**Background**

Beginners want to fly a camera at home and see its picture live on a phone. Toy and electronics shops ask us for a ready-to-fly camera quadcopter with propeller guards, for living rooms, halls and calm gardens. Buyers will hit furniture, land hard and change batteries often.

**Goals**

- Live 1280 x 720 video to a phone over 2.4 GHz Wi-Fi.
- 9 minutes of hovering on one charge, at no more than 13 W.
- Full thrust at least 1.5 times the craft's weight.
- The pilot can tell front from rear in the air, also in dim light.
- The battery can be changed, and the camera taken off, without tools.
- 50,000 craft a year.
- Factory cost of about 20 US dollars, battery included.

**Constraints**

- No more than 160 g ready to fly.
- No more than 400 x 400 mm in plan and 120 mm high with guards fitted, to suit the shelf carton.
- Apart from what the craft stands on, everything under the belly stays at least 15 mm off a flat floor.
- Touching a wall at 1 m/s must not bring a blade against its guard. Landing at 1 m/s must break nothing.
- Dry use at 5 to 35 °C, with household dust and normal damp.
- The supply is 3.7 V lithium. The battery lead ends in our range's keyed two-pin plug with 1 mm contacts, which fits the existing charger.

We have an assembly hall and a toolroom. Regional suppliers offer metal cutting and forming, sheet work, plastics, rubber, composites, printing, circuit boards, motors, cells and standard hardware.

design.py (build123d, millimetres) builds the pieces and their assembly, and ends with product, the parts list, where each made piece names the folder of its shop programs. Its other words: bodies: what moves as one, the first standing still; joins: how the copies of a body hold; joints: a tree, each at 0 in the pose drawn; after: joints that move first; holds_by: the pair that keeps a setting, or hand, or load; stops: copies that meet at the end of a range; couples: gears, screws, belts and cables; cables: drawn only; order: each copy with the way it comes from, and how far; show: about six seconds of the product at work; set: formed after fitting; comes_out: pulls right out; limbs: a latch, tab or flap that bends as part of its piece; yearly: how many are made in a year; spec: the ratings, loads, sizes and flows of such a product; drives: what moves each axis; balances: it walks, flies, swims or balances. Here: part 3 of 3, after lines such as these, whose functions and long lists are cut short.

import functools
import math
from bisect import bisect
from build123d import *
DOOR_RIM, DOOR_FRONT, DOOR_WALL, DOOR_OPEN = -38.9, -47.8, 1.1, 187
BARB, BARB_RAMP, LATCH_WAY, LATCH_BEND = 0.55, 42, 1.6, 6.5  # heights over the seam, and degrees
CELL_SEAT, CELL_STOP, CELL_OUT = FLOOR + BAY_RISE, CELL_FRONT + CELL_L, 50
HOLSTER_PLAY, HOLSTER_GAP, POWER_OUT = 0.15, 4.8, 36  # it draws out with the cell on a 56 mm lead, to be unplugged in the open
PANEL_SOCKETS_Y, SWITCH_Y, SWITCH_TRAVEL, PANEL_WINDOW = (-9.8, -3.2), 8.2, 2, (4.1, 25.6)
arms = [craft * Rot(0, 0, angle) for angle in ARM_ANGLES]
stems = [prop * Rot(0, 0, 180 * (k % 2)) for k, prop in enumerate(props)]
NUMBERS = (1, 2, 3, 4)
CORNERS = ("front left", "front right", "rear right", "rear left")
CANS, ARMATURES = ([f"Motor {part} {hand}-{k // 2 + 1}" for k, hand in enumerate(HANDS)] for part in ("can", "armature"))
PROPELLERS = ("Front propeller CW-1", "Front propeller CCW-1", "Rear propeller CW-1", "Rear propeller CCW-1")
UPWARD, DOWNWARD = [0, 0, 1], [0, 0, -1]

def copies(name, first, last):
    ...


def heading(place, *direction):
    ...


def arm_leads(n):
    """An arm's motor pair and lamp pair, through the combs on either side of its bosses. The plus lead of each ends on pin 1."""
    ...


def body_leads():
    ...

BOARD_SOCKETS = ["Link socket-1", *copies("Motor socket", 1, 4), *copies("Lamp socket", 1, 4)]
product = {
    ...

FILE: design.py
    # VBAT: the cell, 3.7 V, 3.6 A hovering and 8.5 A at most, by its protection board, plug and socket, and 1.6 mm leads to J1 of the flight board.
    #   Motors 1 to 4 (1.1 A hovering, 2 A at most): low-side MOSFETs Q1 to Q4 with flywheel diodes, sockets J2 to J5, a 0.75 mm pair each.
    #   Each returns through its own 20 milliohm shunt, R12 to R15: U1 holds the current to 2 A by PWM, and cuts the motors if one stays there, jammed.
    # VAUX: VBAT through the resettable fuse F1, 1.1 A. LED strips (30 mA each): MOSFET Q5, sockets J6 to J9, a 0.6 mm pair each.
    # VSW: VAUX through the slide switch, 0.4 A, by the four-wire link at J10. Camera (0.35 A): belly socket, three-wire lead.
    # +3V0: regulator U4 from VSW, 40 mA, for controller U1, inertial sensor U2 and receiver U3 with its wire aerial, all on the flight board.
    # Stop: the switch takes the logic's supply away, and the gate resistors then hold motors and lamps off. There are no brakes or encoders.
    "cables": [*(wire for n in range(len(arms)) for wire in arm_leads(n)), *body_leads()],
    "order": [
        *(step for n in NUMBERS for step in (
            {"group": f"motor {n}", "steps": [{"put": [CANS[n - 1], ARMATURES[n - 1]]},
                                              {"put": [f"Pinion-{n}"], "from": DOWNWARD, "travel": 6}]},
            {"group": f"shaft {n}", "steps": [{"put": [f"Rotor shaft-{n}"]}, {"put": [f"Main gear-{n}"], "from": UPWARD, "travel": 33},
                                              {"put": [f"Thrust washer-{n}"], "from": UPWARD, "travel": 25}]},
            {"group": f"drive {n}", "steps": [
                {"put": [f"Carrier-{n}"]},
                {"put": [f"Bush-{n}"], "from": DOWNWARD, "travel": 5},
                {"put": [f"Bush-{n + 4}"], "from": UPWARD, "travel": 8},
                {"put": [f"@shaft {n}"], "from": DOWNWARD, "travel": 26},
                {"put": [f"Propeller adapter-{n}"], "from": UPWARD, "travel": 10},
                {"put": [f"@motor {n}"], "from": UPWARD, "travel": 38}]})),
        {"group": "socket board", "steps": [{"put": ["Socket board-1"]},
                                            {"put": ["Camera socket-1", "Camera socket-2"], "from": DOWNWARD, "travel": 6},
                                            {"put": ["Switch body-1", "Switch slider-1"], "from": DOWNWARD, "travel": 6}]},
        {"group": "flight board", "steps": [{"put": ["Flight board-1"]},
                                            {"put": [*BOARD_SOCKETS, "Control aerial-1"], "from": UPWARD, "travel": 8}]},
        {"group": "door", "steps": [{"put": ["Battery door-1"]}, {"put": copies("Cushion", 1, 2), "from": [0, 1, 0], "travel": 8}]},
        {"group": "camera", "steps": [{"put": ["Camera board-1"]}, {"put": ["Camera socket-3"], "from": DOWNWARD, "travel": 6}]},
        {"group": "pod", "steps": [
            {"put": ["Pod bottom-1"]},
            {"put": ["@camera"], "from": UPWARD, "travel": 10},
            {"put": ["Camera head-1", "Antenna-1"], "from": UPWARD, "travel": 10},
            {"put": ["Pod top-1"], "from": UPWARD, "travel": 10},
            {"put": copies("Pod screw", 1, 3), "from": UPWARD, "travel": 16}]},
        {"put": ["Lower shell-1"]},
        {"put": [*copies("Arm lens", 1, 4), "Tail lens-1"], "from": DOWNWARD, "travel": 12},
        {"put": [*copies("Green LED strip", 1, 2), *copies("Red LED strip", 1, 2)], "from": UPWARD, "travel": 10},
        *({"put": [f"@drive {n}"], "from": UPWARD, "travel": 20} for n in NUMBERS),
        {"put": ["@socket board"], "from": UPWARD, "travel": 16},
        {"put": ["@flight board"], "from": UPWARD, "travel": 12},
        {"put": copies("Board screw", 1, 4), "from": UPWARD, "travel": 14},
        {"put": ["Battery socket-1"], "from": [0, -1, 0], "travel": POWER_OUT},
        {"put": ["Link plug-1", *copies("Motor plug", 1, 4), *copies("Lamp plug", 1, 4)], "from": UPWARD, "travel": 7},
        {"put": ["Upper shell-1"], "from": UPWARD, "travel": 32},
        {"put": copies("Shell screw", 1, 14), "from": DOWNWARD, "travel": 18},
        {"put": ["Battery-1"], "from": [0, -1, 0], "travel": CELL_OUT},
        {"put": ["Battery plug-1"], "from": [0, -1, 0], "travel": 20},
        {"put": ["@door"], "from": [0, -1, 0], "travel": 14},
        {"put": ["Hinge pin-1"], "from": [1, 0, 0], "travel": 28},
        {"put": ["@pod"], "path": [[0, -18, 0], [0, 0, -8]]},
        {"put": copies("Camera plug", 1, 2), "from": DOWNWARD, "travel": 6},
        {"put": copies("Skid", 1, 2), "from": DOWNWARD, "travel": 8},
        {"put": copies("Skid screw", 1, 8), "from": DOWNWARD, "travel": 8},
        {"put": copies("Guard", 1, 4), "from": UPWARD, "travel": 24},
        {"put": copies("Guard screw", 1, 12), "from": UPWARD, "travel": 12},
        {"put": list(PROPELLERS), "from": UPWARD, "travel": 14},
        *({"put": [f"Propeller screw-{n}"], "from": heading(stem, 0, -1, 0), "travel": 6} for n, stem in zip(NUMBERS, stems)),
    ],
    "show": [
        {"move": {"latch": LATCH_BEND}, "seconds": 0.2},
        {"move": {"door": DOOR_OPEN}, "seconds": 0.5},
        {"move": {"socket": POWER_OUT}, "seconds": 0.25},
        {"move": {"cell": 20}, "seconds": 0.25},
        {"move": {"cell": 0}, "seconds": 0.25},
        {"move": {"socket": 0}, "seconds": 0.25},
        {"move": {"door": 0}, "seconds": 0.5},
        {"move": {"latch": 0}, "seconds": 0.2},
        {"move": {"switch": SWITCH_TRAVEL}, "seconds": 0.3},
        {"light": True, "seconds": 0.3},
        {"move": {f"{corner} rotor": 1800 * (1 if k % 2 else -1) for k, corner in enumerate(CORNERS)}, "seconds": 3.5, "steady": True},
    ],
    "spec": {"size": [360, 360, None], "grams": 131, "volts": 3.7, "watts": 13.4, "run_hours": 0.15},
}
